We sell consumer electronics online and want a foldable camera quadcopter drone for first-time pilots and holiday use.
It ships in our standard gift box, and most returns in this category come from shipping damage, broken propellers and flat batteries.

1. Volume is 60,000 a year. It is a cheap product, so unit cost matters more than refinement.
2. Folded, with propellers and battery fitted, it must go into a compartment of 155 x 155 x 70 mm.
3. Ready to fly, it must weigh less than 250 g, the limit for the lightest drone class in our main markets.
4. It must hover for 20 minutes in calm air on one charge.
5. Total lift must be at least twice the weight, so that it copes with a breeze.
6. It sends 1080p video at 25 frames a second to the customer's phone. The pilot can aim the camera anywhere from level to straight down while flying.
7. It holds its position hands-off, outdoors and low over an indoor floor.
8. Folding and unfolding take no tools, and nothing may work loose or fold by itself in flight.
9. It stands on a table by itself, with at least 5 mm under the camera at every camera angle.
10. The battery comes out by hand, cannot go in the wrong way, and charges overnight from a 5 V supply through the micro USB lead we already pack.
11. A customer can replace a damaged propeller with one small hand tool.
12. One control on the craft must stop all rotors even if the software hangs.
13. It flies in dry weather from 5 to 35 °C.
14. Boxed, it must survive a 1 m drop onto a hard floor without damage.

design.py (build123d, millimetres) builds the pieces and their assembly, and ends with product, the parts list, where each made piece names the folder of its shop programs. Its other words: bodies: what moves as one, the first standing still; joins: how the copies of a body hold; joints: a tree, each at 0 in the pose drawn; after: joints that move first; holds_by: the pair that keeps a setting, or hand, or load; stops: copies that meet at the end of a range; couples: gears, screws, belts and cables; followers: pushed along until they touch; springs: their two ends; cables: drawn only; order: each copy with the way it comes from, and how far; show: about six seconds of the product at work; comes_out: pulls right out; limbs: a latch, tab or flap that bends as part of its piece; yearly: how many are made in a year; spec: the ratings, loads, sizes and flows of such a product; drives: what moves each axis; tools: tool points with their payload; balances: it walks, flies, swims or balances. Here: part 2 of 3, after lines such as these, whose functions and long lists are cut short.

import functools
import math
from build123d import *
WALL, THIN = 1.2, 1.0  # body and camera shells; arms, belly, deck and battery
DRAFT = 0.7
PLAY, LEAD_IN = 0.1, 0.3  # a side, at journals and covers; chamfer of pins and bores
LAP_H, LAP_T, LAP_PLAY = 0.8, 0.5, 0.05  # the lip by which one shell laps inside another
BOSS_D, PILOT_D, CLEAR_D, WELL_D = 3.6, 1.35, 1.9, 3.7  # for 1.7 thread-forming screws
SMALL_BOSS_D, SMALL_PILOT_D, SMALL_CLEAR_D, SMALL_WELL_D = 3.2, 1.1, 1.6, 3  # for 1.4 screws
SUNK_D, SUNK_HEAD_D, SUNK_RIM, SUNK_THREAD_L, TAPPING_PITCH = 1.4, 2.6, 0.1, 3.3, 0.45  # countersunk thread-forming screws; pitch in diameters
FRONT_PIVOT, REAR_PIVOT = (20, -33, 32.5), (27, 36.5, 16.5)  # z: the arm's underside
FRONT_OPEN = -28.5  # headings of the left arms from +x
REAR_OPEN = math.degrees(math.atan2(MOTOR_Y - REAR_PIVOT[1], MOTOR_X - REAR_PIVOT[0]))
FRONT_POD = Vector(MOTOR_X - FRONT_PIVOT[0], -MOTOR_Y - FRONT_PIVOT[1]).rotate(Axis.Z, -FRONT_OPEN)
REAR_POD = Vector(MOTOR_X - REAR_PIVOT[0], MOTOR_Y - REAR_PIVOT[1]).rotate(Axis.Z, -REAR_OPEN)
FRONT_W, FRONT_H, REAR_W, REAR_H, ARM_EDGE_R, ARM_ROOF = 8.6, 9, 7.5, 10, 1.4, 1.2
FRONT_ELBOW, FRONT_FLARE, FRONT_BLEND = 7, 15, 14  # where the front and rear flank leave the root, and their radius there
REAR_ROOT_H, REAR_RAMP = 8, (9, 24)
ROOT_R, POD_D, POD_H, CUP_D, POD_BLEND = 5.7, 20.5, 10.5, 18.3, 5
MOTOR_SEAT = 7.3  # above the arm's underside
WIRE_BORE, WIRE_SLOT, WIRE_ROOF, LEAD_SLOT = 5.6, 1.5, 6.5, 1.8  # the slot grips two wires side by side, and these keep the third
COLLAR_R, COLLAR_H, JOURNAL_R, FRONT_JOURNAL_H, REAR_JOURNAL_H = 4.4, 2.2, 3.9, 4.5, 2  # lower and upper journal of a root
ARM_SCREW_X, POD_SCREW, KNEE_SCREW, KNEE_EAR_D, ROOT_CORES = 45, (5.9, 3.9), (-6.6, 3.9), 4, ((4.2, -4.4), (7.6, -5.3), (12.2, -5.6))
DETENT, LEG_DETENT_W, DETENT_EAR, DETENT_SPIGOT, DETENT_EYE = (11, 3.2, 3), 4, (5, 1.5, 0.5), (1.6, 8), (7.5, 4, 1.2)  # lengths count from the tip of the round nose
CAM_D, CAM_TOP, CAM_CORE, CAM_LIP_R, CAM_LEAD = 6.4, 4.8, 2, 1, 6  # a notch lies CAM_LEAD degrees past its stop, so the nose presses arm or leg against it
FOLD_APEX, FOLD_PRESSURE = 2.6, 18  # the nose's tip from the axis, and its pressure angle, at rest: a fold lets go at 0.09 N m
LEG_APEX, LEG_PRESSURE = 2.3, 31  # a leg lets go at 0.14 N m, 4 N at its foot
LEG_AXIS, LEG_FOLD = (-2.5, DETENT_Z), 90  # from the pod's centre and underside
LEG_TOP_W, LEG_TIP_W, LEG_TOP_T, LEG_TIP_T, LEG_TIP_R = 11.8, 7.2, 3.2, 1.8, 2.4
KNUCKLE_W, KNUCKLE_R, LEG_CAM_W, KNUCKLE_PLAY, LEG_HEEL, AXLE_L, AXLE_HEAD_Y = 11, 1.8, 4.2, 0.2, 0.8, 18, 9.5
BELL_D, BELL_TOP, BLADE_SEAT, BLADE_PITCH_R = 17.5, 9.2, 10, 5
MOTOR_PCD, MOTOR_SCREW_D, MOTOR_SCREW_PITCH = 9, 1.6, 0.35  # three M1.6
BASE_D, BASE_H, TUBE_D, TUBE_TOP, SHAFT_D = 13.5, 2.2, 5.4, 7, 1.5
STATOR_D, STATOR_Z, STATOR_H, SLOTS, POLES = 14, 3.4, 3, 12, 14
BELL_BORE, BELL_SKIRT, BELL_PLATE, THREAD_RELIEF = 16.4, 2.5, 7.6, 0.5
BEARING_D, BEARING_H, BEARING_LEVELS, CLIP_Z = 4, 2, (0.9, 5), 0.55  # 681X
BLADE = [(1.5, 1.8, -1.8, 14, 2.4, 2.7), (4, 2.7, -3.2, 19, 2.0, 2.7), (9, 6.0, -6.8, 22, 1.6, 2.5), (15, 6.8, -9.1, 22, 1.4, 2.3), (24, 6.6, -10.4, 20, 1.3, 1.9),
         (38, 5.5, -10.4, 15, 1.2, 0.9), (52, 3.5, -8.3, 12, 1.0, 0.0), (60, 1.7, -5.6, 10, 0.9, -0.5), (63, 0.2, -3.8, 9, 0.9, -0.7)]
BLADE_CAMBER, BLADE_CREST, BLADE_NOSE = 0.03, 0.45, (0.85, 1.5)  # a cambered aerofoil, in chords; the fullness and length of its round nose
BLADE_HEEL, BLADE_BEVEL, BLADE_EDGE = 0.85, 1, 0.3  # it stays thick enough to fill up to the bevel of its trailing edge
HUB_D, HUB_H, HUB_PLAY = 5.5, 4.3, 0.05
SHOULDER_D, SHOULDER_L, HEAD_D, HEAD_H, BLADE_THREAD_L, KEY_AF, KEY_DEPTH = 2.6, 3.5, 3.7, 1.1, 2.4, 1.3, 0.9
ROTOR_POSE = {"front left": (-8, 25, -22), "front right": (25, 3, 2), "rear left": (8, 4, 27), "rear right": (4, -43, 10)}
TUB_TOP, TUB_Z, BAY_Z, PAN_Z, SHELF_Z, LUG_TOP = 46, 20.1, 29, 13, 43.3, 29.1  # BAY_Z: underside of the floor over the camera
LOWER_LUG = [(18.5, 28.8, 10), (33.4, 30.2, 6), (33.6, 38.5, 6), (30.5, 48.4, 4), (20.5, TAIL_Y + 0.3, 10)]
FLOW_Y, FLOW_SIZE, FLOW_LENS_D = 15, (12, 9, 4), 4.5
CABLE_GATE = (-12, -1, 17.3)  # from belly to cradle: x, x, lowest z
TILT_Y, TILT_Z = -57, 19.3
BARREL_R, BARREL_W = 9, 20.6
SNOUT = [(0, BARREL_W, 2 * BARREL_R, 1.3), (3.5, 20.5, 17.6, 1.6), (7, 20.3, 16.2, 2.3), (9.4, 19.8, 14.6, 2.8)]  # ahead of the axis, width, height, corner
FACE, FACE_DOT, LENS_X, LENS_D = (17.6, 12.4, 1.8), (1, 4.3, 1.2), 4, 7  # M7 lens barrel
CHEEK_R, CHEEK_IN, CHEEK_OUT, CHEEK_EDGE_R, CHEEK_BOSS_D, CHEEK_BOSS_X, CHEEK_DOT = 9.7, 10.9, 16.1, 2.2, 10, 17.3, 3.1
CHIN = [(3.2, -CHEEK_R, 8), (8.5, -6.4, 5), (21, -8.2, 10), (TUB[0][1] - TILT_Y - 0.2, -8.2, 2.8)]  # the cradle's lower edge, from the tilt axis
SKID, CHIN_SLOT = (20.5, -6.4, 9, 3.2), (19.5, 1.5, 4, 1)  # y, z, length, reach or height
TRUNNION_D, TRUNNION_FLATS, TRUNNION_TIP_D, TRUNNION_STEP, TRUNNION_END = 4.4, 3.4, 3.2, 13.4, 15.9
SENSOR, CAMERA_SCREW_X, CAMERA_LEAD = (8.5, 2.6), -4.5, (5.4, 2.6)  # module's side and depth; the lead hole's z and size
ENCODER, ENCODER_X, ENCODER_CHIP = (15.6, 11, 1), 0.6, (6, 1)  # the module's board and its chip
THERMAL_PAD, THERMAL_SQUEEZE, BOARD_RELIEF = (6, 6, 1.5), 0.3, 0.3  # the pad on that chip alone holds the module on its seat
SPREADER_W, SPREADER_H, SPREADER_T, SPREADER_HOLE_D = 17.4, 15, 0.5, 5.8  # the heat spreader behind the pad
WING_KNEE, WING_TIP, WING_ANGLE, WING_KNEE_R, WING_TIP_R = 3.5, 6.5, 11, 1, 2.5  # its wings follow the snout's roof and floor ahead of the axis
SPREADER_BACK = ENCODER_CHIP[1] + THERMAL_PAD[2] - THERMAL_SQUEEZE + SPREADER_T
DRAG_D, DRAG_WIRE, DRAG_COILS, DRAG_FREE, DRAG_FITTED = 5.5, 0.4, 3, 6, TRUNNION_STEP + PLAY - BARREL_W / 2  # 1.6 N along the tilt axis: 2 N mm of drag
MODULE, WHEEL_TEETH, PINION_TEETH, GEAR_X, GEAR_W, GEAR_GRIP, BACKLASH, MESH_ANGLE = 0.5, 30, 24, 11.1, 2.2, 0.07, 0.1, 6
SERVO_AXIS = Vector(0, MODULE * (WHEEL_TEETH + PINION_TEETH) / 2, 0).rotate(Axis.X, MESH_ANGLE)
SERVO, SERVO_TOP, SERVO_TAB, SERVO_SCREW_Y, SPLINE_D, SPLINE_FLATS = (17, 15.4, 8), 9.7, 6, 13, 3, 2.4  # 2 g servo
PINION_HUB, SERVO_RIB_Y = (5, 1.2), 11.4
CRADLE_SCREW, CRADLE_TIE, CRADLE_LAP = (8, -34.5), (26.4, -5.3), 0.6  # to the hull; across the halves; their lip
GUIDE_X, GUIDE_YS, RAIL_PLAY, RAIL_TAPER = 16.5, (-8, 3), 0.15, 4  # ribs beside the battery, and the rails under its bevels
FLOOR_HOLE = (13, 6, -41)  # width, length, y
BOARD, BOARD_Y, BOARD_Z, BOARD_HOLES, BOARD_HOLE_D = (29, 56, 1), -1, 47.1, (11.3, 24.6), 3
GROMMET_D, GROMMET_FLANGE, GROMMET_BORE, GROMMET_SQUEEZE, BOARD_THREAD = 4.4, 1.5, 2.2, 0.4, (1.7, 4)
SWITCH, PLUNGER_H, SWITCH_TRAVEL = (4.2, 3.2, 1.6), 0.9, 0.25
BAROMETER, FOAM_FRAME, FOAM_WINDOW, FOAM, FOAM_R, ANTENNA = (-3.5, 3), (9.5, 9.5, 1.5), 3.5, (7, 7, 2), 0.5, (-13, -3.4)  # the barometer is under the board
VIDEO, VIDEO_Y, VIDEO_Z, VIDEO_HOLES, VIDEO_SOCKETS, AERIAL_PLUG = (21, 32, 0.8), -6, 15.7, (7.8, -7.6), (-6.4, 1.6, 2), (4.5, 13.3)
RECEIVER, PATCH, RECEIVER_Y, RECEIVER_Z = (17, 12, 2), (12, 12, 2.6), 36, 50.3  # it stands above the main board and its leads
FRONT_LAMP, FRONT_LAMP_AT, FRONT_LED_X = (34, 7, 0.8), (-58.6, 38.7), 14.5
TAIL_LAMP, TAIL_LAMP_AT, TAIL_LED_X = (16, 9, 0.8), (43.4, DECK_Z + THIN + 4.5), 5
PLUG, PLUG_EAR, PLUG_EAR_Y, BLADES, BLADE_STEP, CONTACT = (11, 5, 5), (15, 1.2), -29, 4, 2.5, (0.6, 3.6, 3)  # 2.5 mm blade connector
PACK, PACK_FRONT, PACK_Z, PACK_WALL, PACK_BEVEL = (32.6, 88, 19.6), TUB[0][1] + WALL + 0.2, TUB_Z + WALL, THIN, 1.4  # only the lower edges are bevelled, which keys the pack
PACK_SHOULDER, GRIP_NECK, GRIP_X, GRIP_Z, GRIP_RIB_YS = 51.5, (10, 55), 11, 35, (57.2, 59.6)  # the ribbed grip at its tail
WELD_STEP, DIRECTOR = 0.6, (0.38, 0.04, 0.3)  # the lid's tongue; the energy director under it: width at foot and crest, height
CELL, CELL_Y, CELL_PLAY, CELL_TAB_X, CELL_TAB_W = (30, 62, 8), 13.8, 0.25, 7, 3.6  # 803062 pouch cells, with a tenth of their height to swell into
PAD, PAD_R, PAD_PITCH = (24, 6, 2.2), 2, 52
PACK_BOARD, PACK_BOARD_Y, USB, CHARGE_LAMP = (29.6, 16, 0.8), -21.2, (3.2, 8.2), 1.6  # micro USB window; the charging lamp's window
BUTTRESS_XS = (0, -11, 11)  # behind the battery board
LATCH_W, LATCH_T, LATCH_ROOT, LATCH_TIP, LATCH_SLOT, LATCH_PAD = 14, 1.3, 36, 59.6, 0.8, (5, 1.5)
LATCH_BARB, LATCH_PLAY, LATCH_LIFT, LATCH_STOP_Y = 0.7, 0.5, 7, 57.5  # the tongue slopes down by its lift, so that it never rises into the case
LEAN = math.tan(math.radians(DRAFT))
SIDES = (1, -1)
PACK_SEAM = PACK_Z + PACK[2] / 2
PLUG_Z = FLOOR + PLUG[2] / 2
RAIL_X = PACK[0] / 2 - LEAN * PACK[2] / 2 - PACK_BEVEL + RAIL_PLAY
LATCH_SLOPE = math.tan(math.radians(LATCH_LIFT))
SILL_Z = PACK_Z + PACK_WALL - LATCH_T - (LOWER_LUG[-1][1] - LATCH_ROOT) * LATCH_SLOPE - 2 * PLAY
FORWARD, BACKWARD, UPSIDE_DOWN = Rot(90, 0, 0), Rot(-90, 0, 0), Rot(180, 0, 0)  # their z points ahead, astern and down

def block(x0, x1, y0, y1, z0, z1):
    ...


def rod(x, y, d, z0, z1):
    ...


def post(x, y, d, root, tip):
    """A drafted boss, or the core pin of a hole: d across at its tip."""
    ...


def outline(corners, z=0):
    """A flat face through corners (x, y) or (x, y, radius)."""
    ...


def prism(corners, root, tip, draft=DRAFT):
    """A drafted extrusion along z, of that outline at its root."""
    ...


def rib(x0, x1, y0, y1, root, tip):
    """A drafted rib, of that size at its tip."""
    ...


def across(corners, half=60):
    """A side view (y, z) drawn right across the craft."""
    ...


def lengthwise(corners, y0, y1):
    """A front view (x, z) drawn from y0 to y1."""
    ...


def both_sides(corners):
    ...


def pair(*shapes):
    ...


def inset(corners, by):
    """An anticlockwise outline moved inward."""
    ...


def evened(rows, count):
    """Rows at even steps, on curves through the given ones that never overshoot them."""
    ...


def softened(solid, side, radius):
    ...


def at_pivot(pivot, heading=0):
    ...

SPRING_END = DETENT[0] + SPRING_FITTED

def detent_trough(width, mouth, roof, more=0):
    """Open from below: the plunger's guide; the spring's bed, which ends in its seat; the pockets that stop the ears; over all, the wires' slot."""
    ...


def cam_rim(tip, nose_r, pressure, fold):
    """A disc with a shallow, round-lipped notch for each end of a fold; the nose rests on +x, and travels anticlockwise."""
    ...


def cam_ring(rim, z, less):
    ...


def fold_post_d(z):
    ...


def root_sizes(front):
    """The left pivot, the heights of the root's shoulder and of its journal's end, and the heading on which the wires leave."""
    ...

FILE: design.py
# ---------------------------------------------------------------- arms: the origin is on the pivot at the underside, x along the arm

def arm_sizes(front):
    return (FRONT_POD, FRONT_W, FRONT_H, FRONT_H) if front else (REAR_POD, REAR_W, REAR_H, REAR_ROOT_H)


def beam_plan(front, wall=0):
    pod, width, _, _ = arm_sizes(front)
    near, far = pod.Y - width / 2, pod.Y + width / 2
    if not front:
        return inset([(0, near), (pod.X, near), (pod.X, far), (0, far)], wall)
    return inset([(-0.8, 0.5 - ROOT_R), (FRONT_ELBOW, near, FRONT_BLEND), (pod.X, near), (pod.X, far), (FRONT_FLARE, far, FRONT_BLEND), (1.2, ROOT_R - 0.6)], wall)


def beam_side(front, wall=0):
    """All under the arm's top; the rear arm ramps down to its root."""
    _, _, height, root = arm_sizes(front)
    ramp = [] if front else [(REAR_RAMP[1], height - wall), (REAR_RAMP[0], root - wall)]
    return Solid.extrude(Plane.XZ.offset(-30) * outline([(-20, -5), (120, -5), (120, height - wall), *ramp, (-20, root - wall)]), (0, -60, 0))


def arm_room(front, more=0):
    """The channel and the pod's underside, which the cover closes."""
    pod, _, height, _ = arm_sizes(front)
    channel = prism(inset(beam_plan(front, THIN), -more - LEAN), -1, height) & beam_side(front, ARM_ROOF - more)
    channel -= [post(pod.X, pod.Y, CUP_D - 0.6 - 2 * more, MOTOR_SEAT - 3, POD_H + 2), post(0, 0, 2 * (ROOT_R - more) - 1.4, POD_H, -3)]
    ears = [rod(x, y, KNEE_EAR_D + 2 * PLAY + more, -1.5, THIN + more) for x, y in knee_screws(front)]
    return channel + post(pod.X, pod.Y, POD_D - 2 * THIN - 0.2 + 2 * more, -1.5, MOTOR_SEAT - THIN + more) + ears


def detents(front):
    """x, y and heading of the plungers' tips: the fold's, and in front the leg's."""
    pod = arm_sizes(front)[0]
    turn = math.atan2(pod.Y, FOLD_APEX + SPRING_END)
    fold = (FOLD_APEX * math.cos(turn), FOLD_APEX * math.sin(turn), math.degrees(turn))
    return [fold, (pod.X + LEG_AXIS[0] - LEG_APEX, pod.Y, 180)] if front else [fold]


def arm_hollows(front, more=0):
    """What else the arm has open from below: the bore that runs on the hull's post, the wire bore and the detents' troughs."""
    pivot, _, end, _ = root_sizes(front)
    hollows = [post(0, 0, fold_post_d(CAM_TOP + 0.3) + 2 * (PLAY + more), -COLLAR_H - 1, CAM_TOP + 0.3 + more), post(0, 0, WIRE_BORE - 0.2 + 2 * more, 0, end - pivot[2] + (more == 0))]
    for (x, y, turn), width, mouth, roof in zip(detents(front), (DETENT[1], LEG_DETENT_W), (-1.5, 1), (WIRE_ROOF, MOTOR_SEAT - THIN)):
        hollows += [at_pivot((x, y, 0), turn) * shape for shape in detent_trough(width, mouth, roof, more)]
    return hollows


def countersink(length, clear=SMALL_CLEAR_D):
    """For a head whose top is the origin; the hole runs to -z."""
    rim = SUNK_HEAD_D / 2 + SUNK_RIM
    return Solid.revolve(Plane.XZ * outline([(0, -length), (clear / 2, -length), (clear / 2, clear / 2 - rim), (rim, 0), (rim, 2), (0, 2)]), 360, Axis.Z)


def axle_hole(far=0):
    """Through the pod's near ear and into the far one, from the rear flank; a side core forms it."""
    place = Pos(FRONT_POD) * Pos(LEG_AXIS[0], AXLE_HEAD_Y, LEG_AXIS[1]) * BACKWARD
    return place * (countersink(AXLE_HEAD_Y, SUNK_D + PLAY) + rod(0, 0, SMALL_PILOT_D, -AXLE_L - 0.5, 0) + rod(0, 0, SUNK_HEAD_D + 2 * SUNK_RIM, 1, 2 + far))


def knee_screws(front):
    """These hold the cover up under the nose of the leg's plunger."""
    return [(FRONT_POD.X + KNEE_SCREW[0], FRONT_POD.Y + side * KNEE_SCREW[1]) for side in SIDES if front]


def pod_screw_sides(front):
    return SIDES[:1] if front else SIDES


def cover_screws(front):
    pod = arm_sizes(front)[0]
    return [(ARM_SCREW_X, pod.Y), *((pod.X + POD_SCREW[0], pod.Y + side * POD_SCREW[1]) for side in pod_screw_sides(front)), *knee_screws(front)]


def motor_screws():
    return [tuple(Vector(MOTOR_PCD / 2, 0).rotate(Axis.Z, 120 * k))[:2] for k in range(3)]


@functools.cache
def make_arm(front):
    pod, width, height, root = arm_sizes(front)
    under, journal = MOTOR_SEAT - THIN, FRONT_JOURNAL_H if front else REAR_JOURNAL_H
    with BuildPart() as arm:
        with BuildSketch() as plan:
            add(outline(beam_plan(front)))
            with Locations(pod):
                Circle(POD_D / 2 - 0.4)
            fillet(plan.vertices().filter_by(lambda v: pod.X - POD_D / 2 < v.X < pod.X - 2), POD_BLEND)
        extrude(amount=height, taper=DRAFT)
        add(beam_side(front), mode=Mode.INTERSECT)
        fillet(arm.edges().filter_by(lambda e: e.bounding_box().min.Z > root - 0.1 and e.bounding_box().size.X > 2.1 and e.center().X > 1), ARM_EDGE_R)
        add([Solid.make_cone(POD_D / 2, POD_D / 2 - LEAN * POD_H, POD_H, Plane(pod)), Solid.make_cone(ROOT_R, ROOT_R - LEAN * root, root)])
        # the root's collar and journal, with their lead-ins
        with BuildSketch(Plane.XZ):
            Polygon((0, -COLLAR_H), (COLLAR_R - 0.3, -COLLAR_H), (COLLAR_R, 0.3 - COLLAR_H), (COLLAR_R, 1), (JOURNAL_R, 1), (JOURNAL_R, root),
                    (JOURNAL_R - LEAN * journal, root + journal - LEAD_IN), (JOURNAL_R - LEAN * journal - LEAD_IN, root + journal), (0, root + journal), align=None)
        revolve(axis=Axis.Z)
        # the motor's cup, and the channel, which stays solid round the detents' troughs
        solids = [at_pivot((x, y, 0), turn) * rib(start, SPRING_END + WALL, -half, half, POD_H + 2, THIN) for (x, y, turn), start, half in zip(detents(front), (-4, 1.3), (12, width / 2 - 0.7))]
        add([arm_room(front) - solids, *arm_hollows(front), post(pod.X, pod.Y, CUP_D - 0.1, POD_H + 1, MOTOR_SEAT)], mode=Mode.SUBTRACT)
        # bosses of the cover, the motor's holes and the slot for its wires
        for x, y in cover_screws(front):
            add(post(x, y, SMALL_BOSS_D, under + 0.5 if x > ARM_SCREW_X else height - ARM_ROOF + 0.2, THIN))
        add([at_pivot(pod, side * math.degrees(math.atan2(POD_SCREW[1], POD_SCREW[0]))) * rib(math.hypot(*POD_SCREW), POD_D / 2 - 0.7, -0.8, 0.8, under + 0.5, THIN) for side in pod_screw_sides(front)])
        add([rib(pod.X - POD_D / 2 + 1.3, x, y - 0.7, y + 0.7, under + 0.5, THIN + 0.01) for x, y in knee_screws(front)])
        add([rod(x, y, SMALL_PILOT_D, 0, THIN + 4) for x, y in cover_screws(front)], mode=Mode.SUBTRACT)
        with BuildSketch(Plane((pod.X, pod.Y, under - 0.1))):
            with Locations(*motor_screws()):
                Circle(MOTOR_SCREW_D / 2 + PLAY)
            Circle(BEARING_D / 2)
            with Locations((-CUP_D / 2 + 1.6, 0)):
                Rectangle(4.2, LEAD_SLOT)
        extrude(amount=THIN + 0.2, mode=Mode.SUBTRACT)
        if front:
            # ears of the leg's axle, the ribs that stop its heel, and cores in the thick root
            x, z = LEG_AXIS
            ribs = [rib(x - 2, x + 2, side * (KNUCKLE_W / 2 + KNUCKLE_PLAY), side * POD_D / 2, under + 0.5, THIN) for side in SIDES]
            ribs += [rib(x + z + LEG_TOP_T - 1.5, x + z + LEG_TOP_T - 0.3, side * 2.2, side * 5, under + 0.5, z + LEG_HEEL) for side in SIDES]
            add([Pos(pod) * (shape & rod(0, 0, POD_D - THIN, 0, POD_H)) for shape in ribs])
            add([axle_hole(), *(post(*at, 1.5, 0, WIRE_ROOF) for at in ROOT_CORES)], mode=Mode.SUBTRACT)
    return arm.part


def make_front_left_arm():
    return make_arm(True)


def make_front_right_arm():
    return mirror(make_arm(True), Plane.XZ)


def make_rear_arm():
    return make_arm(False)


@functools.cache
def make_arm_cover(front):
    """The strip that closes an arm from below."""
    pod = arm_sizes(front)[0]
    x, z = LEG_AXIS
    with BuildPart() as cover:
        with BuildSketch() as plan:
            add(outline(beam_plan(front, THIN + PLAY)))
            Circle(ROOT_R + 0.2, mode=Mode.SUBTRACT)
            fillet(plan.vertices().filter_by(lambda v: math.hypot(v.X, v.Y) < ROOT_R + 0.3), 0.5)
            with Locations(pod):
                Circle(POD_D / 2 - THIN - PLAY - 0.05)
            # tongue under the fold's plunger
            with Locations(Rot(0, 0, detents(front)[0][2]) * Pos(ROOT_R, 0)):
                Rectangle(2 * (ROOT_R - CAM_D / 2 - 0.4), DETENT[1])
            if front:
                with Locations(*knee_screws(front)):
                    Circle(KNEE_EAR_D / 2)
                # the openings for the leg and its cam
                for reach, width in ((KNUCKLE_R, KNUCKLE_W), (CAM_D / 2, LEG_CAM_W)):
                    with Locations((pod.X + x - reach - 0.15, pod.Y)):
                        RectangleRounded(reach + z + LEG_TOP_T + 0.45, width + 2 * KNUCKLE_PLAY, 0.3, align=(Align.MIN, Align.CENTER), mode=Mode.SUBTRACT)
        extrude(amount=THIN)
        add([Pos(*at) * UPSIDE_DOWN * countersink(2) for at in cover_screws(front)], mode=Mode.SUBTRACT)
    return cover.part


def make_front_left_cover():
    return make_arm_cover(True)


def make_front_right_cover():
    return mirror(make_arm_cover(True), Plane.XZ)


def make_rear_arm_cover():
    return make_arm_cover(False)


def make_leg():
    """The origin is on its hinge; x points outboard."""
    inner, sole = LEG_AXIS[1], -FRONT_PIVOT[2] - LEG_AXIS[1]
    # a round knuckle with a notched cam in its middle
    knuckle = [(KNUCKLE_R, LEG_HEEL), *((a * KNUCKLE_R, b * KNUCKLE_R, r) for a, b, r in ((1, 1, 0.8), (-1, 1, KNUCKLE_R - 0.1), (-1, -1, KNUCKLE_R - 0.1))), (inner, -KNUCKLE_R)]
    rim = Rot(0, 0, 180) * cam_rim(LEG_APEX, DETENT[2] / 2, LEG_PRESSURE, LEG_FOLD)
    profile = [*knuckle, (inner, sole), (inner + LEG_TIP_T, sole), (inner + LEG_TOP_T, -inner), (inner + LEG_TOP_T, LEG_HEEL)]
    shoulder = -inner - KNUCKLE_PLAY
    with BuildPart() as leg:
        add([Plane.XZ * prism(profile, 0, side * (LEG_TOP_W / 2 + 0.5)) for side in SIDES])
        add(across(both_sides([(LEG_TIP_W / 2, sole + 0.01, LEG_TIP_R), (LEG_TOP_W / 2, -inner - 3), (LEG_TOP_W / 2, shoulder), (KNUCKLE_W / 2, shoulder), (KNUCKLE_W / 2, 5)])), mode=Mode.INTERSECT)
        add(Plane.XZ * Solid.make_loft([cam_ring(rim, k * LEG_CAM_W / 2, abs(k) * LEAN * LEG_CAM_W / 2) for k in (-1, 0, 1)], ruled=True))
        add([Plane.XZ * post(0, 0, SUNK_D + 1.5 * PLAY, side * KNUCKLE_W, 0) for side in SIDES], mode=Mode.SUBTRACT)
    return leg.part


# ---------------------------------------------------------------- rotors

def blade_station(radius, lead, trail, pitch, thick, rise):
    """The aerofoil's nose, the middle of its trailing edge, the control point of its camber line, and its outline."""
    chord, slope = lead - trail, math.radians(pitch)
    camber, (fullness, nose) = BLADE_CAMBER * chord, BLADE_NOSE
    point = lambda back, up=0: Vector(radius, lead - back * chord, rise + (lead - back * chord) * math.tan(slope) + up)
    skin = lambda back, height, side: point(back, side * height / 2 / math.cos(slope) + 4 * camber * back * (1 - back))
    heights = [(0, 0), (0, fullness * thick), (min(nose / chord, 0.25), thick), (BLADE_CREST, thick), (1 - BLADE_BEVEL / chord, BLADE_HEEL)]
    back, face = (Edge.make_bspline([skin(*row, side) for row in heights], [0, 0, 0, 1, 2, 3, 3, 3], 2) for side in SIDES)
    bevel = Wire.make_polygon([skin(*heights[-1], 1), skin(1, BLADE_EDGE, 1), skin(1, BLADE_EDGE, -1), skin(*heights[-1], -1)], close=False)
    return point(0), point(1), point(0.5, 2 * camber), Wire([back, *bevel.edges(), face])


def blade_stations():
    return [blade_station(*row) for row in evened(BLADE, 24)]


@functools.cache
def make_blade_a():
    """Turns anticlockwise; the origin is on its pivot, at the underside of the hub."""
    with BuildPart() as blade:
        add(Solid.make_loft([section for *_, section in blade_stations()]))
        Cylinder(HUB_D / 2, HUB_H, align=(Align.CENTER, Align.CENTER, Align.MIN))
        with Locations((0, 0, HUB_H)):
            CounterBoreHole(SHOULDER_D / 2 + PLAY, HEAD_D / 2 + PLAY, HUB_H - SHOULDER_L + 3 * HUB_PLAY, HUB_H)
    return blade.part


def make_blade_b():
    return mirror(make_blade_a(), Plane.XZ)


def blade_screw_profile(shank):
    """Radius and height; the origin is the shoulder's seat on the bell."""
    top = SHOULDER_L + HEAD_H
    return [(0, -BLADE_THREAD_L), (shank / 2 - 0.15, -BLADE_THREAD_L), (shank / 2, 0.2 - BLADE_THREAD_L), (shank / 2, 0), (SHOULDER_D / 2, 0), (SHOULDER_D / 2, SHOULDER_L),
            (HEAD_D / 2, SHOULDER_L), (HEAD_D / 2, top - 0.25), (HEAD_D / 2 - 0.25, top), (0, top)]


def make_blade_screw():
    with BuildPart() as screw:
        with BuildSketch(Plane.XZ):
            Polygon(*blade_screw_profile(MOTOR_SCREW_D), align=None)
        revolve(axis=Axis.Z)
        with BuildSketch(Plane.XY.offset(SHOULDER_L + HEAD_H)):
            RegularPolygon(KEY_AF / 2, 6, major_radius=False)
        extrude(amount=-KEY_DEPTH, mode=Mode.SUBTRACT)
    return screw.part


def tube(inner, outer, z0, z1):
    with BuildPart() as ring:
        with BuildSketch(Plane.XY.offset(z0)):
            Circle(outer / 2)
            Circle(inner / 2, mode=Mode.SUBTRACT)
        extrude(amount=z1 - z0)
    return ring.part


def make_motor_base():
    with BuildPart() as base:
        with BuildSketch():
            Circle(BASE_D / 2)
            with Locations(*motor_screws()):
                Circle(MOTOR_SCREW_D / 2, mode=Mode.SUBTRACT)
            with Locations((-BASE_D / 2, 0)):
                Rectangle(7, 2 * LEAD_SLOT, mode=Mode.SUBTRACT)
        extrude(amount=BASE_H)
        add(rod(0, 0, TUBE_D, 0, TUBE_TOP))
        add([rod(0, 0, BEARING_D, 0, BEARING_LEVELS[0] + BEARING_H), rod(0, 0, BEARING_D, BEARING_LEVELS[1], TUBE_TOP), rod(0, 0, BEARING_D - 0.7, 0, TUBE_TOP)], mode=Mode.SUBTRACT)
    return base.part


@functools.cache
def make_motor_stator():
    with BuildPart() as stator:
        with BuildSketch(Plane.XY.offset(STATOR_Z)):
            Circle(STATOR_D / 2)
            Circle(STATOR_D / 2 - 0.6, mode=Mode.SUBTRACT)
            with PolarLocations(STATOR_D / 2, SLOTS, start_angle=180 / SLOTS):
                Rectangle(2, 0.9, mode=Mode.SUBTRACT)
            with PolarLocations(4.8, SLOTS):
                Rectangle(3.6, 0.9)
            Circle(3.4)
            Circle(TUBE_D / 2, mode=Mode.SUBTRACT)
        extrude(amount=STATOR_H)
    return stator.part


def make_motor_winding():
    with BuildPart() as winding:
        with BuildSketch(Plane.XY.offset(STATOR_Z - 0.7)):
            with PolarLocations(0, SLOTS):
                Polygon((3.7, -0.8), (6.2, -1.4), (6.2, 1.4), (3.7, 0.8), align=None)
        extrude(amount=STATOR_H + 1.4)
        add(tube(6.4, 7.8, STATOR_Z - 0.6, STATOR_Z - 0.1))
        add(make_motor_stator(), mode=Mode.SUBTRACT)
    return winding.part


def make_motor_bell():
    r = BELL_D / 2
    with BuildPart() as bell:
        with BuildSketch(Plane.XZ):
            Polygon((0, 0.2), (SHAFT_D / 2, 0.2), (SHAFT_D / 2, CLIP_Z - 0.03), (0.55, CLIP_Z - 0.03), (0.55, BEARING_LEVELS[0]), (SHAFT_D / 2, BEARING_LEVELS[0]), (SHAFT_D / 2, TUBE_TOP), (1.05, TUBE_TOP),
                    (1.05, BELL_PLATE), (BELL_BORE / 2, BELL_PLATE), (BELL_BORE / 2, BELL_SKIRT), (r, BELL_SKIRT), (r, BELL_TOP - 0.6), (r - 0.6, BELL_TOP), (0, BELL_TOP), align=None)
        revolve(axis=Axis.Z)
        with BuildSketch(Plane.XY.offset(BELL_PLATE)) as windows:
            Circle(r - 1.2)
            Circle(2.4, mode=Mode.SUBTRACT)
            Rectangle(BELL_D, 3.8, mode=Mode.SUBTRACT)
            Rectangle(1.8, BELL_D, mode=Mode.SUBTRACT)
            fillet(windows.vertices().filter_by(lambda v: math.hypot(v.X, v.Y) > 5), 1.2)
        extrude(amount=2, mode=Mode.SUBTRACT)
        add([rod(side * BLADE_PITCH_R, 0, 3.4, BELL_PLATE, BLADE_SEAT) for side in SIDES])
        with Locations(*((side * BLADE_PITCH_R, 0, BLADE_SEAT) for side in SIDES)):
            CounterBoreHole(MOTOR_SCREW_D / 2, MOTOR_SCREW_D / 2 + 0.05, THREAD_RELIEF, BLADE_SEAT - BELL_PLATE + 0.1)
    return bell.part


def make_motor_magnets():
    with BuildPart() as magnets:
        with BuildSketch(Plane.XY.offset(STATOR_Z - 0.2)):
            Circle(BELL_BORE / 2)
            Circle(STATOR_D / 2 + 0.25, mode=Mode.SUBTRACT)
            with PolarLocations(STATOR_D / 2 + 0.4, POLES):
                Rectangle(1, 0.6, mode=Mode.SUBTRACT)
        extrude(amount=STATOR_H + 0.4)
    return magnets.part


def make_motor_clip():
    return tube(1.1, 2.1, CLIP_Z, BEARING_LEVELS[0])


def make_bearing_outer_ring():
    return tube(2.4, BEARING_D, 0, BEARING_H)


def make_bearing_inner_ring():
    return tube(SHAFT_D, 2.3, 0, BEARING_H)


# ---------------------------------------------------------------- camera: the origin is on the tilt axis

def snout(wall=0):
    rings = []
    for ahead, width, height, corner in SNOUT:
        ahead = min(ahead, SNOUT[-1][0] - wall - THIN * bool(wall))
        rings.append(Plane.XZ.offset(ahead) * outline(both_sides([(width / 2 - wall, s * (height / 2 - wall), corner - wall) for s in (-1, 1)])).outer_wire())
    return Solid.make_loft(rings[:-1] if wall == WALL else rings)


def along_x(d, x0, x1, y=0, z=0):
    return Solid.make_cylinder(d / 2, abs(x1 - x0), Plane((min(x0, x1), y, z), z_dir=(1, 0, 0)))


def trunnions():
    """Both belong to the front shell; the left one has flats for the wheel."""
    root, big, tip = BARREL_W / 2 - THIN, TRUNNION_D / 2, TRUNNION_TIP_D / 2
    profile = [(root, 0), (TRUNNION_END, 0), (TRUNNION_END, tip - LEAD_IN), (TRUNNION_END - LEAD_IN, tip), (TRUNNION_STEP, tip), (TRUNNION_STEP, big), (root, big)]
    pins = pair(Solid.revolve(outline(profile), 360, Axis.X))
    return [pin - [block(GEAR_X, 20, side * TRUNNION_FLATS / 2, side * 5, -5, 5) for side in SIDES] for pin in pins]


def trunnion_notches(more=0):
    return pair(along_x(TRUNNION_D + PLAY + 2 * more, BARREL_W / 2 - 2, BARREL_W / 2 + 1))


def camera_lead_hole(more=0):
    return along_x(CAMERA_LEAD[1] + 2 * more, -BARREL_W / 2 - 1, -BARREL_W / 2 + 2, 0, -CAMERA_LEAD[0])


def make_camera_front():
    front, room = SNOUT[-1][0], SNOUT[-2][0]
    with BuildPart() as shell:
        add(snout())
        add(snout(WALL), mode=Mode.SUBTRACT)
        with BuildSketch(Plane.XZ.offset(front - THIN + 0.1)):
            RectangleRounded(FACE[0] + 2 * PLAY, FACE[1] + 2 * PLAY, FACE[2] + PLAY)
        extrude(amount=THIN, mode=Mode.SUBTRACT)
        # screw boss, the sensor's fences and the trunnions
        add([FORWARD * shape for shape in (post(CAMERA_SCREW_X, 0, SMALL_BOSS_D, room + 0.5, 0), *(rib(LENS_X - 2, LENS_X + 2, s * (SENSOR[0] / 2 + 0.1), s * (SENSOR[0] / 2 + 1.1), room + 0.5, ENCODER[2] + PLAY) for s in SIDES))])
        add(trunnions())
        add([FORWARD * rod(CAMERA_SCREW_X, 0, SMALL_PILOT_D, 0, 4), FORWARD * rod(LENS_X, 0, LENS_D + PLAY, room - 1, front), camera_lead_hole()], mode=Mode.SUBTRACT)
    return shell.part


def barrel(wall=0):
    half = BARREL_W / 2 - wall
    ends = prism([(-half, -12), (half, -12), (half, 12), (-half, 12)], 0, 10)
    return along_x(2 * (BARREL_R - wall), -12, 12) & (BACKWARD * ends)


def camera_well(more=0):
    return BACKWARD * post(CAMERA_SCREW_X, 0, SMALL_WELL_D + 2 * more, BARREL_R + 1, THIN - more)


def make_camera_back():
    with BuildPart() as shell:
        add(barrel())
        add(barrel(WALL), mode=Mode.SUBTRACT)
        # the screw's cup, which seats on the front shell's boss and clears the module's board, and the rib that backs the heat spreader
        cup = post(CAMERA_SCREW_X, 0, SMALL_WELL_D + 2 * THIN, BARREL_R, BOARD_RELIEF) + post(CAMERA_SCREW_X, 0, SMALL_BOSS_D, THIN, 0)
        add([(BACKWARD * shape) & barrel(WALL / 2) for shape in (cup, rib(LENS_X - 0.5, LENS_X + 0.5, -3, 3, BARREL_R, SPREADER_BACK))])
        add([*trunnion_notches(), camera_well(), BACKWARD * rod(CAMERA_SCREW_X, 0, SMALL_CLEAR_D, -1, 3), camera_lead_hole()], mode=Mode.SUBTRACT)
    return shell.part


def make_camera_face():
    with BuildPart() as face:
        with BuildSketch():
            RectangleRounded(*FACE)
            with Locations((LENS_X, 0)):
                Circle(LENS_D / 2 + PLAY, mode=Mode.SUBTRACT)
            with Locations(FACE_DOT[:2]):
                Circle(FACE_DOT[2] / 2, mode=Mode.SUBTRACT)
        extrude(amount=THIN)
    return face.part


def make_camera_module():
    """Board with sensor and encoder chip, holder and lens; the origin is on the board's back and z looks ahead."""
    tip = SNOUT[-1][0] - 0.3
    with BuildPart() as module:
        with BuildSketch():
            with Locations((ENCODER_X - LENS_X, 0)):
                RectangleRounded(*ENCODER[:2], 1)
            with Locations((CAMERA_SCREW_X - LENS_X, 0)):
                Circle(SMALL_BOSS_D / 2 + 0.15, mode=Mode.SUBTRACT)
        extrude(amount=ENCODER[2])
        Box(ENCODER_CHIP[0], *ENCODER_CHIP, align=(Align.CENTER, Align.CENTER, Align.MAX))
        Box(SENSOR[0], SENSOR[0], SENSOR[1], align=(Align.CENTER, Align.CENTER, Align.MIN))
        with BuildSketch(Plane.XZ):
            Polygon((0, 1), (LENS_D / 2 + 0.6, 1), (LENS_D / 2 + 0.6, SNOUT[-2][0]), (LENS_D / 2, SNOUT[-2][0]), (LENS_D / 2, tip), (2.7, tip), (1.3, tip - 0.7), (0.7, tip - 0.4), (0, tip - 0.4), align=None)
        revolve(axis=Axis.Z)
    return module.part


def spreader_side(wall):
    """The outside of the heat spreader, or a wall inside it, with the wings run on past their tips."""
    half, end = SPREADER_H / 2, WING_TIP + 2
    upper = [(SPREADER_BACK, half, 2 * SPREADER_T), (-WING_KNEE, half, WING_KNEE_R + SPREADER_T), (-end, half - (end - WING_KNEE) * math.tan(math.radians(WING_ANGLE)))]
    return inset([*upper, *((y, -z, *r) for y, z, *r in upper[::-1])], wall)


def make_heat_spreader():
    """A channel that leads the encoder's heat to the shell's roof and floor; the screw's cup passes through it."""
    with BuildPart() as spreader:
        add(across(spreader_side(0), SPREADER_W / 2))
        add(across(spreader_side(SPREADER_T)), mode=Mode.SUBTRACT)
        with BuildSketch():
            with Locations((0, -WING_TIP)):
                RectangleRounded(SPREADER_W, 2 * BARREL_R, WING_TIP_R, align=(Align.CENTER, Align.MIN))
        extrude(amount=BARREL_R, both=True, mode=Mode.INTERSECT)
        with BuildSketch(Plane.XZ):
            with Locations((CAMERA_SCREW_X, 0)):
                Circle(SPREADER_HOLE_D / 2)
        extrude(amount=-SPREADER_BACK, mode=Mode.SUBTRACT)
    return spreader.part


def make_thermal_pad():
    return slab(THERMAL_PAD)

def make_tilt_spring():
    return tube(DRAG_D - 2 * DRAG_WIRE, DRAG_D, 0, DRAG_FITTED)


def cradle_side(wall):
    return inset([(-CHEEK_R, -CHEEK_R, CHEEK_R - 0.1), *CHIN, (CHIN[-1][0], CHEEK_R, CHIN[-1][2]), (-CHEEK_R, CHEEK_R, CHEEK_R - 0.1)], wall)


def cradle_skin(wall=0):
    """The left half, with z for the craft's x: a cheek, and the box behind the barrel."""
    return softened(prism(cradle_side(wall), -bool(wall), CHEEK_OUT - wall), -1, CHEEK_EDGE_R - wall)


def cradle_lap(z0, z1, more=0):
    """The left half's lip, which lines the two bushes up, or with more its rebate in the right half."""
    outer, inner = (Solid.extrude(outline(cradle_side(wall), z0), (0, 0, z1 - z0)) for wall in (WALL - LAP_T - more, WALL + 2 * more))
    return outer - inner - rod(*CRADLE_TIE, SMALL_WELL_D + 3.5 - 4 * more, -2, 2)


def barrel_bay(more=0):
    return rib(-14, BARREL_R + 0.6 + more, -14, 14, -2, CHEEK_IN + more)


def cradle_notches(left, more=0):
    """Openings for the leads, in the top and, on the right, in the back."""
    y, end = FLOOR_HOLE[2] - TILT_Y, CHIN[-1][0]
    top = rib(y - 3 - more, y + 3 + more, CHEEK_R - 2, CHEEK_R + 4, -2, (7 if left else 11) + more)
    back = rib(end - 2, end + 4, CABLE_GATE[2] - TILT_Z - more, TUB_Z - TILT_Z - 0.2 + more, -2, -CABLE_GATE[0] + more)
    return [top] if left else [top, back]


def tie_well(more=0):
    return post(*CRADLE_TIE, SMALL_WELL_D + 2 * more, CHEEK_OUT + 1, THIN - more)


def cradle_pilot(far=0):
    """The hole for the screw from the hull, formed by a side core."""
    return Solid.make_cylinder(PILOT_D / 2, 4.6 + far, Plane((CRADLE_SCREW[1] - TILT_Y, CHEEK_R - 4.3, CRADLE_SCREW[0]), z_dir=(0, 1, 0)))


def cradle_half(left):
    """Built with z outboard, x astern and y up."""
    inside, screw_y, bush = CHEEK_OUT - WALL / 2, CRADLE_SCREW[1] - TILT_Y, TRUNNION_STEP + PLAY * (not left)
    servo_top, servo_screw = SERVO_AXIS.Z + SERVO[2] / 2, (SERVO_AXIS.Y + SERVO_SCREW_Y, SERVO_AXIS.Z)
    with BuildPart() as half:
        add(cradle_skin())
        add(cradle_skin(WALL), mode=Mode.SUBTRACT)
        add(softened(rod(0, 0, CHEEK_BOSS_D, inside, CHEEK_BOSS_X), -1, 0.8))
        with BuildSketch(Plane.XZ.offset(-SKID[1] - 0.6)):
            with Locations((SKID[0], CHEEK_OUT - 0.6)):
                Ellipse(SKID[2] / 2, SKID[3])
            with Locations((SKID[0], CHEEK_OUT - 0.9)):
                Rectangle(20, 20, align=(Align.CENTER, Align.MAX), mode=Mode.SUBTRACT)
        extrude(amount=1.2)
        with BuildSketch(Plane.XY.offset(CHEEK_BOSS_X - 0.9)):
            with Locations((0, CHEEK_DOT)):
                Circle(0.7)
        extrude(amount=1, mode=Mode.SUBTRACT)
        with BuildSketch(Plane.XY.offset(CHEEK_OUT - 0.3)):
            with Locations(CHIN_SLOT[:2]):
                SlotOverall(*CHIN_SLOT[2:])
        extrude(amount=1, mode=Mode.SUBTRACT)
        # the trunnion's bush, the screw block over the servo, the bosses and the ribs that hold the servo's foot
        inner = [rod(0, 0, TRUNNION_TIP_D + 2.6, bush, inside), rib(screw_y - BOSS_D / 2, screw_y + BOSS_D / 2, servo_top + 0.15, CHEEK_R + 1, inside, CRADLE_SCREW[0] - 2.5)]
        if left:
            inner += [post(*CRADLE_TIE, BOSS_D, inside, 0), rib(servo_screw[0] - 1.5, CHIN[-1][0], servo_screw[1] - 1.5, servo_screw[1] + 1.5, inside, SERVO_TAB)]
        else:
            inner += [post(*CRADLE_TIE, SMALL_WELL_D + 1.9, inside, 0),
                      *(rib(SERVO_RIB_Y - 0.5, SERVO_RIB_Y + 0.5, SERVO_AXIS.Z + side * (SERVO[2] / 2 + 0.13), side * (CHEEK_R + 1), inside, 0) for side in SIDES)]
        add([shape & cradle_skin(WALL / 2) for shape in inner])
        add(cradle_lap(-CRADLE_LAP, 0) if left else cradle_lap(0, CRADLE_LAP + LAP_PLAY, LAP_PLAY), mode=Mode.ADD if left else Mode.SUBTRACT)
        bore = rod(0, 0, TRUNNION_TIP_D + 2 * PLAY, TRUNNION_STEP - 1, TRUNNION_END + 0.2) + Solid.make_cone(TRUNNION_TIP_D / 2 + 0.35, TRUNNION_TIP_D / 2, 0.35, Plane((0, 0, bush - PLAY)))
        add([barrel_bay(), *cradle_notches(left), cradle_pilot(), bore], mode=Mode.SUBTRACT)
        add([rod(*CRADLE_TIE, SMALL_PILOT_D, 0, 4.5), rod(*servo_screw, SMALL_PILOT_D, SERVO_TAB, SERVO_TAB + 4.5)] if left else [tie_well(), rod(*CRADLE_TIE, SMALL_CLEAR_D, -1, 3)], mode=Mode.SUBTRACT)
    return half.part


def make_cradle_left():
    return cradle_half(True)


def make_cradle_right():
    return mirror(cradle_half(False), Plane.XY)


def gear_teeth(teeth):
    """Involute spur gear, 20 degrees, with a tooth on +x."""
    pitch_r, pressure = MODULE * teeth / 2, math.radians(20)
    base_r, root_r, tip_r = pitch_r * math.cos(pressure), pitch_r - 1.25 * MODULE, pitch_r + MODULE
    involute = lambda r: math.tan(math.acos(min(base_r / r, 1))) - math.acos(min(base_r / r, 1))
    half = lambda r: math.degrees((math.pi * MODULE - BACKLASH) / 4 / pitch_r + involute(pitch_r) - involute(r))
    radii = [root_r + (tip_r - root_r) * k / 4 for k in range(5)]
    with BuildPart() as gear:
        with BuildSketch():
            with BuildLine():
                for k in range(teeth):
                    at = lambda r, side, tooth=k: Vector(r, 0).rotate(Axis.Z, 360 * tooth / teeth + side * half(r))
                    Spline(*(at(r, -1) for r in radii))
                    Line(at(tip_r, -1), at(tip_r, 1))
                    Spline(*(at(r, 1) for r in radii[::-1]))
                    Line(at(root_r, 1), at(root_r, -1, k + 1))
            make_face()
        extrude(amount=GEAR_W, dir=(0, 0, 1))
    return gear.part


def make_tilt_wheel():
    """Keyed by two flats, and shut in between the trunnion's shoulder and the cradle's bush."""
    with BuildPart() as wheel:
        add(gear_teeth(WHEEL_TEETH))
        with BuildSketch():
            Circle((TRUNNION_D - GEAR_GRIP) / 2)
            Rectangle(TRUNNION_FLATS - GEAR_GRIP, TRUNNION_D, mode=Mode.INTERSECT)
        extrude(amount=GEAR_W, mode=Mode.SUBTRACT)
        chamfer(wheel.faces().sort_by(Axis.Z)[0].inner_wires()[0].edges(), LEAD_IN)
    return wheel.part


def make_tilt_pinion():
    """Keyed by two flats, and held on the servo by a screw through its web."""
    with BuildPart() as pinion:
        add([gear_teeth(PINION_TEETH), rod(0, 0, PINION_HUB[0], -PINION_HUB[1], 0)])
        with BuildSketch(Plane.XY.offset(-PINION_HUB[1])):
            Circle((SPLINE_D + PLAY) / 2)
            Rectangle(SPLINE_FLATS + PLAY, PINION_HUB[0], mode=Mode.INTERSECT)
        extrude(amount=PINION_HUB[1] + GEAR_W - THIN, mode=Mode.SUBTRACT)
        Hole(SMALL_CLEAR_D / 2)
    return pinion.part


def make_servo_case():
    """z along the output; x toward the mounting tab."""
    height, length, thick = SERVO
    with BuildPart() as case:
        with BuildSketch(Plane.XY.offset(SERVO_TOP - height)):
            with Locations((length / 2 - thick / 2, 0)):
                RectangleRounded(length, thick, 0.8)
        extrude(amount=height)
        with BuildSketch(Plane.XY.offset(SERVO_TAB - THIN)):
            with Locations((SERVO_SCREW_Y - 1, 0)):
                Rectangle(5, 5)
            with Locations((SERVO_SCREW_Y, 0)):
                Circle(SMALL_CLEAR_D / 2, mode=Mode.SUBTRACT)
        extrude(amount=THIN)
        add(rod(0, 0, SPLINE_D + 0.1, SERVO_TOP - 3, SERVO_TOP), mode=Mode.SUBTRACT)
    return case.part


def make_servo_output():
    with BuildPart() as output:
        add(rod(0, 0, SPLINE_D, SERVO_TOP - 3, GEAR_X + GEAR_W - THIN))
        add([*pair(block(SPLINE_FLATS / 2, 3, -3, 3, SERVO_TOP, 20)), rod(0, 0, SMALL_PILOT_D, SERVO_TOP - 1.5, 20)], mode=Mode.SUBTRACT)
    return output.part


# ---------------------------------------------------------------- battery

PACK_REAR = PACK_FRONT + PACK[1]
CELL_FRONT, CELL_REAR = (CELL_Y + end * (CELL[1] / 2 + CELL_PLAY) for end in (-1, 1))
CELL_Z = PACK_Z + PACK_WALL
LATCH_HINGE, LATCH_STOP = Vector(0, LATCH_ROOT, CELL_Z - LATCH_T / 2), Vector(0, LATCH_STOP_Y, PACK_SEAM - WELD_STEP)
LATCH_HORN = LATCH_HINGE + (LATCH_STOP - LATCH_HINGE).rotate(Axis.X, -LATCH_LIFT)  # the edge that meets the lid's post


def pack_plan(wall):
    return inset(both_sides([(PACK[0] / 2, PACK_FRONT, 1.5), (PACK[0] / 2, PACK_SHOULDER, 2), (*GRIP_NECK, 1), (GRIP_X, PACK_REAR, 1.5)]), wall)


def weld_step(wall, depth):
    """The ultrasonic weld's joint: a rebate in the tray, a tongue on the lid."""
    return Solid.extrude(outline(pack_plan(wall), PACK_SEAM), (0, 0, -depth))


def energy_director(z):
    foot, crest, height = DIRECTOR
    flank = lambda side: Solid.make_loft([outline(pack_plan(0.75 * PACK_WALL + side * width / 2), level).outer_wire() for width, level in ((foot, z), (crest, z + height))], ruled=True)
    return flank(-1) - flank(1)


def pack_skin(way, wall=0):
    """The lid (1), which steps down to the grip, or the tray (-1) with its bevels, from their seam."""
    body = prism(pack_plan(wall), PACK_SEAM, PACK_SEAM + way * (PACK[2] / 2 - wall))
    if way > 0:
        top = PACK_Z + PACK[2] + 1
        return body - across(inset([(PACK_SHOULDER - 2, top), (PACK_SHOULDER - 2 + top - GRIP_Z, GRIP_Z), (PACK_REAR + 5, GRIP_Z), (PACK_REAR + 5, top)], -wall))
    x = RAIL_X - RAIL_PLAY - wall * math.sqrt(2)
    return body - pair(lengthwise([(x - 1, PACK_Z - 1), (x + 5, PACK_Z - 1), (x + 5, PACK_Z + 5)], PACK_FRONT - 1, PACK_REAR))


def pack_windows(way, more=0):
    """For the blade socket in front, the charging socket on the left and the charging lamp on the right."""
    seam, side = PACK_SEAM - way * (WELD_STEP + 0.2), PACK[0] / 2
    socket = rib(-PLUG[0] / 2 - PLAY - more, PLUG[0] / 2 + PLAY + more, PACK_FRONT - 3, PACK_FRONT + 1.6, seam, PLUG_Z + way * (PLUG[2] / 2 + PLAY + more))
    usb = rib(side - 1.6, side + 3, PACK_BOARD_Y - USB[0] - more, PACK_BOARD_Y - 0.05 + more, seam, PACK_SEAM + way * (USB[1] / 2 + more))
    lamp = rib(-side - 3, 1.6 - side, PACK_BOARD_Y - CHARGE_LAMP - more, PACK_BOARD_Y + more, seam, PACK_SEAM + CHARGE_LAMP + more)
    return [socket, usb, *([lamp] if way > 0 else [])]


def pack_ribs(way):
    """A half's bulkheads before and behind the cells, the front one slotted for their tabs and buttressed against the board; the ribs that grip the board."""
    floor, tip, back = PACK_SEAM + way * (PACK[2] - PACK_WALL) / 2, PACK_SEAM + way * (PACK_BOARD[1] / 2 - 1), PACK_BOARD_Y + PACK_BOARD[2]
    tab, rim = CELL_Z + (1 + way / 2) * CELL[2] + way * 0.8, PACK_SEAM - (WELD_STEP + 0.3 if way < 0 else -PLAY)
    front = rib(-20, 20, CELL_FRONT - WALL - PLAY, CELL_FRONT - PLAY, floor, rim) - pair(rib(CELL_TAB_X - CELL_TAB_W / 2, CELL_TAB_X + CELL_TAB_W / 2, -30, 0, PACK_SEAM - way, tab))
    rear = rib(LATCH_W / 2 + LATCH_SLOT + 0.5 if way < 0 else 0, 20, CELL_REAR + PLAY, CELL_REAR + PLAY + WALL, floor, rim)
    buttresses = [rib(x - WALL / 2, x + WALL / 2, back + 0.15, CELL_FRONT - 0.5, floor, rim if x or way < 0 else PLUG_Z + PLUG[2] / 2) for x in BUTTRESS_XS]
    grip = pair(block(3, 5, PACK_BOARD_Y - 1.05, PACK_BOARD_Y - 0.05, floor, tip), block(3, 5, PACK_BOARD_Y - 1, back + 0.1, floor, PACK_SEAM + way * PACK_BOARD[1] / 2))
    return [*(shape & pack_skin(way, PACK_WALL * 0.6) for shape in (front, *pair(rear))), *buttresses, *grip]


def on_latch(y, under=0):
    """A point (y, z) so far under the top of the latch's tongue."""
    return y, CELL_Z - (y - LATCH_ROOT) * LATCH_SLOPE - under


def make_battery_tray():
    """Its rebate is deeper than the lid's tongue and carries an energy director; the weld melts its crest into the room under the tongue."""
    catch, pad, half = LOWER_LUG[-1][1] - WALL - LATCH_PLAY, LATCH_TIP - LATCH_PAD[0], PACK_WALL / 2
    depth = WELD_STEP + sum(DIRECTOR[:2]) / 2 * DIRECTOR[2] / half
    with BuildPart() as tray:
        add(pack_skin(-1))
        add(grip_ribs(-1))
        add([pack_skin(-1, PACK_WALL), weld_step(half, depth)], mode=Mode.SUBTRACT)
        add(energy_director(PACK_SEAM - depth))
        add(pack_windows(-1), mode=Mode.SUBTRACT)
        add(pack_ribs(-1))
        # the latch: a sloping tongue of the floor, with a horn that stops it, a barb, and a thumb pad that ends in a ridge
        add(block(-LATCH_W / 2 - LATCH_SLOT, LATCH_W / 2 + LATCH_SLOT, LATCH_ROOT, LATCH_TIP + LATCH_SLOT, PACK_Z - 1, CELL_Z + 0.2), mode=Mode.SUBTRACT)
        add(across([(LATCH_ROOT - 3, CELL_Z), (LATCH_ROOT - 3, PACK_Z), on_latch(LATCH_ROOT, LATCH_T), on_latch(LATCH_TIP, LATCH_T), on_latch(LATCH_TIP), on_latch(LATCH_ROOT)], LATCH_W / 2))
        add(rib(-2, 2, LATCH_HORN.Y - WALL, LATCH_HORN.Y, on_latch(LATCH_HORN.Y, LATCH_T / 2)[1], LATCH_HORN.Z))
        add([across([on_latch(catch - 3.5, LATCH_T - 0.1), (catch - 0.5, SILL_Z - LATCH_BARB), (catch, SILL_Z - LATCH_BARB), on_latch(catch, LATCH_T - 0.1)], LATCH_W / 2 - 1),
             across([on_latch(y, LATCH_T + proud) for y, proud in ((pad - 1, -0.1), (pad, LATCH_PAD[1] - 0.7), (LATCH_TIP - 2, LATCH_PAD[1] - 0.7), (LATCH_TIP - 1.5, LATCH_PAD[1]),
                                                                  (LATCH_TIP - 0.5, LATCH_PAD[1]), (LATCH_TIP - 0.2, -0.1))], LATCH_W / 2 - 1)])
    return tray.part


def grip_ribs(way):
    """Upright ribs on the flanks of a half's grip."""
    flank = lambda y: GRIP_NECK[0] + (GRIP_X - GRIP_NECK[0]) * (y - GRIP_NECK[1]) / (PACK_REAR - GRIP_NECK[1])
    return pair(*(rib(flank(y) - 0.5, flank(y) + 0.6, y - 0.45, y + 0.45, PACK_SEAM, GRIP_Z - 0.5 if way > 0 else PACK_Z + 1) for y in GRIP_RIB_YS))


def make_battery_lid():
    with BuildPart() as lid:
        add([pack_skin(1), weld_step(PACK_WALL / 2, WELD_STEP), *grip_ribs(1)])
        add([pack_skin(1, PACK_WALL), weld_step(PACK_WALL, WELD_STEP), *pack_windows(1)], mode=Mode.SUBTRACT)
        add(pack_ribs(1))
        # a ridge for the finger on top of the grip, and under it the post that stops the latch
        add(rib(-GRIP_X + 2.5, GRIP_X - 2.5, PACK_REAR - 1.5, PACK_REAR - 0.4, GRIP_Z - 0.3, GRIP_Z + 1.2))
        add(post(0, LATCH_STOP.Y, 2.2, GRIP_Z - PACK_WALL / 2, LATCH_STOP.Z))
    return lid.part


def slab(size, corner=0.5):
    with BuildPart() as part:
        with BuildSketch():
            RectangleRounded(size[0], size[1], corner)
        extrude(amount=size[2])
    return part.part


def make_cell():
    with BuildPart() as cell:
        Box(*CELL, align=(Align.CENTER, Align.CENTER, Align.MIN))
        fillet(cell.edges().filter_by(Axis.Y), 1.5)
    return cell.part


def make_cell_pad():
    return slab(PAD, PAD_R)


def contact_blades(more=0):
    with BuildPart() as blades:
        with GridLocations(BLADE_STEP, 0, BLADES, 1):
            Box(CONTACT[0] + more, CONTACT[1] + more, CONTACT[2] + more, align=(Align.CENTER, Align.MIN, Align.CENTER))
    return blades.part


def make_battery_plug():
    """The origin is the middle of its mating face."""
    with BuildPart() as plug:
        Box(*PLUG, align=(Align.CENTER, Align.MAX, Align.CENTER))
        with Locations((0, PLUG_EAR_Y - PACK_FRONT, 0)):
            Box(*PLUG_EAR, PLUG[2])
        add(contact_blades())
        chamfer(plug.edges().group_by(Axis.Y)[-1], 0.2)
    return plug.part


def make_battery_socket():
    with BuildPart() as socket:
        Box(PLUG[0], PACK_BOARD_Y - PACK_FRONT, PLUG[2], align=(Align.CENTER, Align.MIN, Align.CENTER))
        add(contact_blades(0.04), mode=Mode.SUBTRACT)
        chamfer([edge for mouth in socket.faces().sort_by(Axis.Y)[0].inner_wires() for edge in mouth.edges()], 0.6)
    return socket.part


# ---------------------------------------------------------------- boards and small bought units

def bare_board(size, corner, holes=(), hole_d=0):
    with BuildPart() as board:
        with BuildSketch():
            RectangleRounded(size[0], size[1], corner)
            if holes:
                with Locations(*holes):
                    Circle(hole_d / 2, mode=Mode.SUBTRACT)
        extrude(amount=size[2])
    return board.part


MAIN_HOLES = [(a * BOARD_HOLES[0], b * BOARD_HOLES[1]) for b in (-1, 1) for a in SIDES]
VIDEO_SCREWS = [(side * VIDEO_HOLES[0], VIDEO_HOLES[1]) for side in SIDES]


def make_main_board():
    return bare_board(BOARD, 2, MAIN_HOLES, BOARD_HOLE_D)


def make_video_board():
    return bare_board(VIDEO, 1, VIDEO_SCREWS, SMALL_CLEAR_D)


def make_battery_board():
    return bare_board(PACK_BOARD, 1)


def make_front_lamp_board():
    return bare_board(FRONT_LAMP, 0.5)


def make_tail_lamp_board():
    return bare_board(TAIL_LAMP, 0.5)


def make_grommet():
    with BuildPart() as grommet:
        add([tube(GROMMET_BORE, GROMMET_D, z, z + GROMMET_FLANGE) for z in (-GROMMET_FLANGE, BOARD[2])])
        add(tube(GROMMET_BORE, BOARD_HOLE_D, 0, BOARD[2]))
    return grommet.part


def make_barometer_frame():
    """Its window stands round the sensor, so that no adhesive touches the port; the air passes through the open cells."""
    with BuildPart() as frame:
        add(slab(FOAM_FRAME, FOAM_R))
        Hole(FOAM_WINDOW / 2)
    return frame.part


def make_barometer_foam():
    return slab(FOAM, FOAM_R)


def make_switch_body():
    with BuildPart() as switch:
        add(slab(SWITCH, 0.3))
        add(rod(0, 0, 2.1, SWITCH[2] - 0.5 - SWITCH_TRAVEL, SWITCH[2]), mode=Mode.SUBTRACT)
    return switch.part


def make_switch_plunger():
    with BuildPart() as plunger:
        add(rod(0, 0, 2, SWITCH[2] - 0.5, SWITCH[2] + PLUNGER_H))
    return plunger.part


def make_flow_camera():
    with BuildPart() as camera:
        add(slab(FLOW_SIZE))
        Cylinder(FLOW_LENS_D / 2, 0.8, align=(Align.CENTER, Align.CENTER, Align.MAX))
    return camera.part


def make_receiver():
    with BuildPart() as receiver:
        add([slab(RECEIVER, 1), Pos(0, 0, RECEIVER[2]) * slab(PATCH, 1)])
        with Locations((0, 1, RECEIVER[2] + PATCH[2])):
            Cylinder(0.9, 0.8)
    return receiver.part


def cross_screw(d, profile, top, depth):
    """Turned from its profile (radius, height), with a cross recess in its top."""
    with BuildPart() as screw:
        with BuildSketch(Plane.XZ):
            Polygon((0, profile[0][1]), *profile, (0, top), align=None)
        revolve(axis=Axis.Z)
        with BuildSketch(Plane.XY.offset(top)):
            Rectangle(d, d / 4)
            Rectangle(d / 4, d)
        extrude(amount=-depth, mode=Mode.SUBTRACT)
    return screw.part


def pan_head(d, h, z=0):
    return [(d / 2, z), (d / 2, z + h * 0.55), (d * 0.33, z + h)]


def tapping_shank(d, length, z=0):
    return [(0.15, -length), (d / 2, 0.8 * d - length), (d / 2, z)]


def make_tapping_screw(d, length):
    return cross_screw(d, [*tapping_shank(d, length), *pan_head(1.9 * d, 0.83 * d)], 0.83 * d, d / 2)


def make_sunk_screw(length):
    """The origin is on the head's top."""
    head = (SUNK_HEAD_D - SUNK_D) / 2 + SUNK_RIM
    return cross_screw(SUNK_D, [(0.45, -length), (SUNK_D / 2, 0.4 - length), (SUNK_D / 2, -head), (SUNK_HEAD_D / 2, -SUNK_RIM), (SUNK_HEAD_D / 2, 0)], 0, 0.45)


def make_board_screw():
    """Its shoulder seats on the post, and so sets the grommet's squeeze; the origin is on that seat."""
    d, shoulder = BOARD_THREAD[0], BOARD[2] + 2 * GROMMET_FLANGE - GROMMET_SQUEEZE
    return cross_screw(d, [*tapping_shank(*BOARD_THREAD), (GROMMET_BORE / 2, 0), (GROMMET_BORE / 2, shoulder), *pan_head(GROMMET_D - 0.4, WALL, shoulder)], shoulder + WALL, d / 2)


def make_motor_screw():
    return cross_screw(MOTOR_SCREW_D, [(0.6, -3), (MOTOR_SCREW_D / 2, -2.8), (MOTOR_SCREW_D / 2, 0), *pan_head(3.2, 1.3)], 1.3, 0.8)


# ---------------------------------------------------------------- places

CORNERS = ["front left", "front right", "rear left", "rear right"]
HAND = {"front left": 1, "front right": -1, "rear left": 1, "rear right": -1}
SPIN = {"front left": -1, "front right": 1, "rear left": 1, "rear right": -1}  # 1: anticlockwise from above


def is_front(corner):
    return corner.startswith("front")


def root_place(corner, heading):
    """On the corner's pivot, turned to a heading that is given for the left side."""
    x, y, z = FRONT_PIVOT if is_front(corner) else REAR_PIVOT
    return at_pivot((HAND[corner] * x, y, z), 90 + HAND[corner] * (heading - 90))


def arm_place(corner, x=0, y=0, z=0):
    return root_place(corner, FRONT_OPEN if is_front(corner) else REAR_OPEN) * Pos(x, HAND[corner] * y, z)


def pod_place(corner, x=0, y=0, z=0):
    pod = arm_sizes(is_front(corner))[0]
    return arm_place(corner, pod.X + x, pod.Y + y, z)


def motor_place(corner):
    return pod_place(corner, z=MOTOR_SEAT)


def rotor_place(corner):
    return Pos(motor_place(corner).position) * Rot(0, 0, ROTOR_POSE[corner][0])


def blade_seat(corner, k):
    return rotor_place(corner) * Rot(0, 0, 180 * k) * Pos(BLADE_PITCH_R, 0, BLADE_SEAT)


def blade_place(corner, k):
    return blade_seat(corner, k) * Pos(0, 0, HUB_PLAY) * Rot(0, 0, ROTOR_POSE[corner][1 + k])
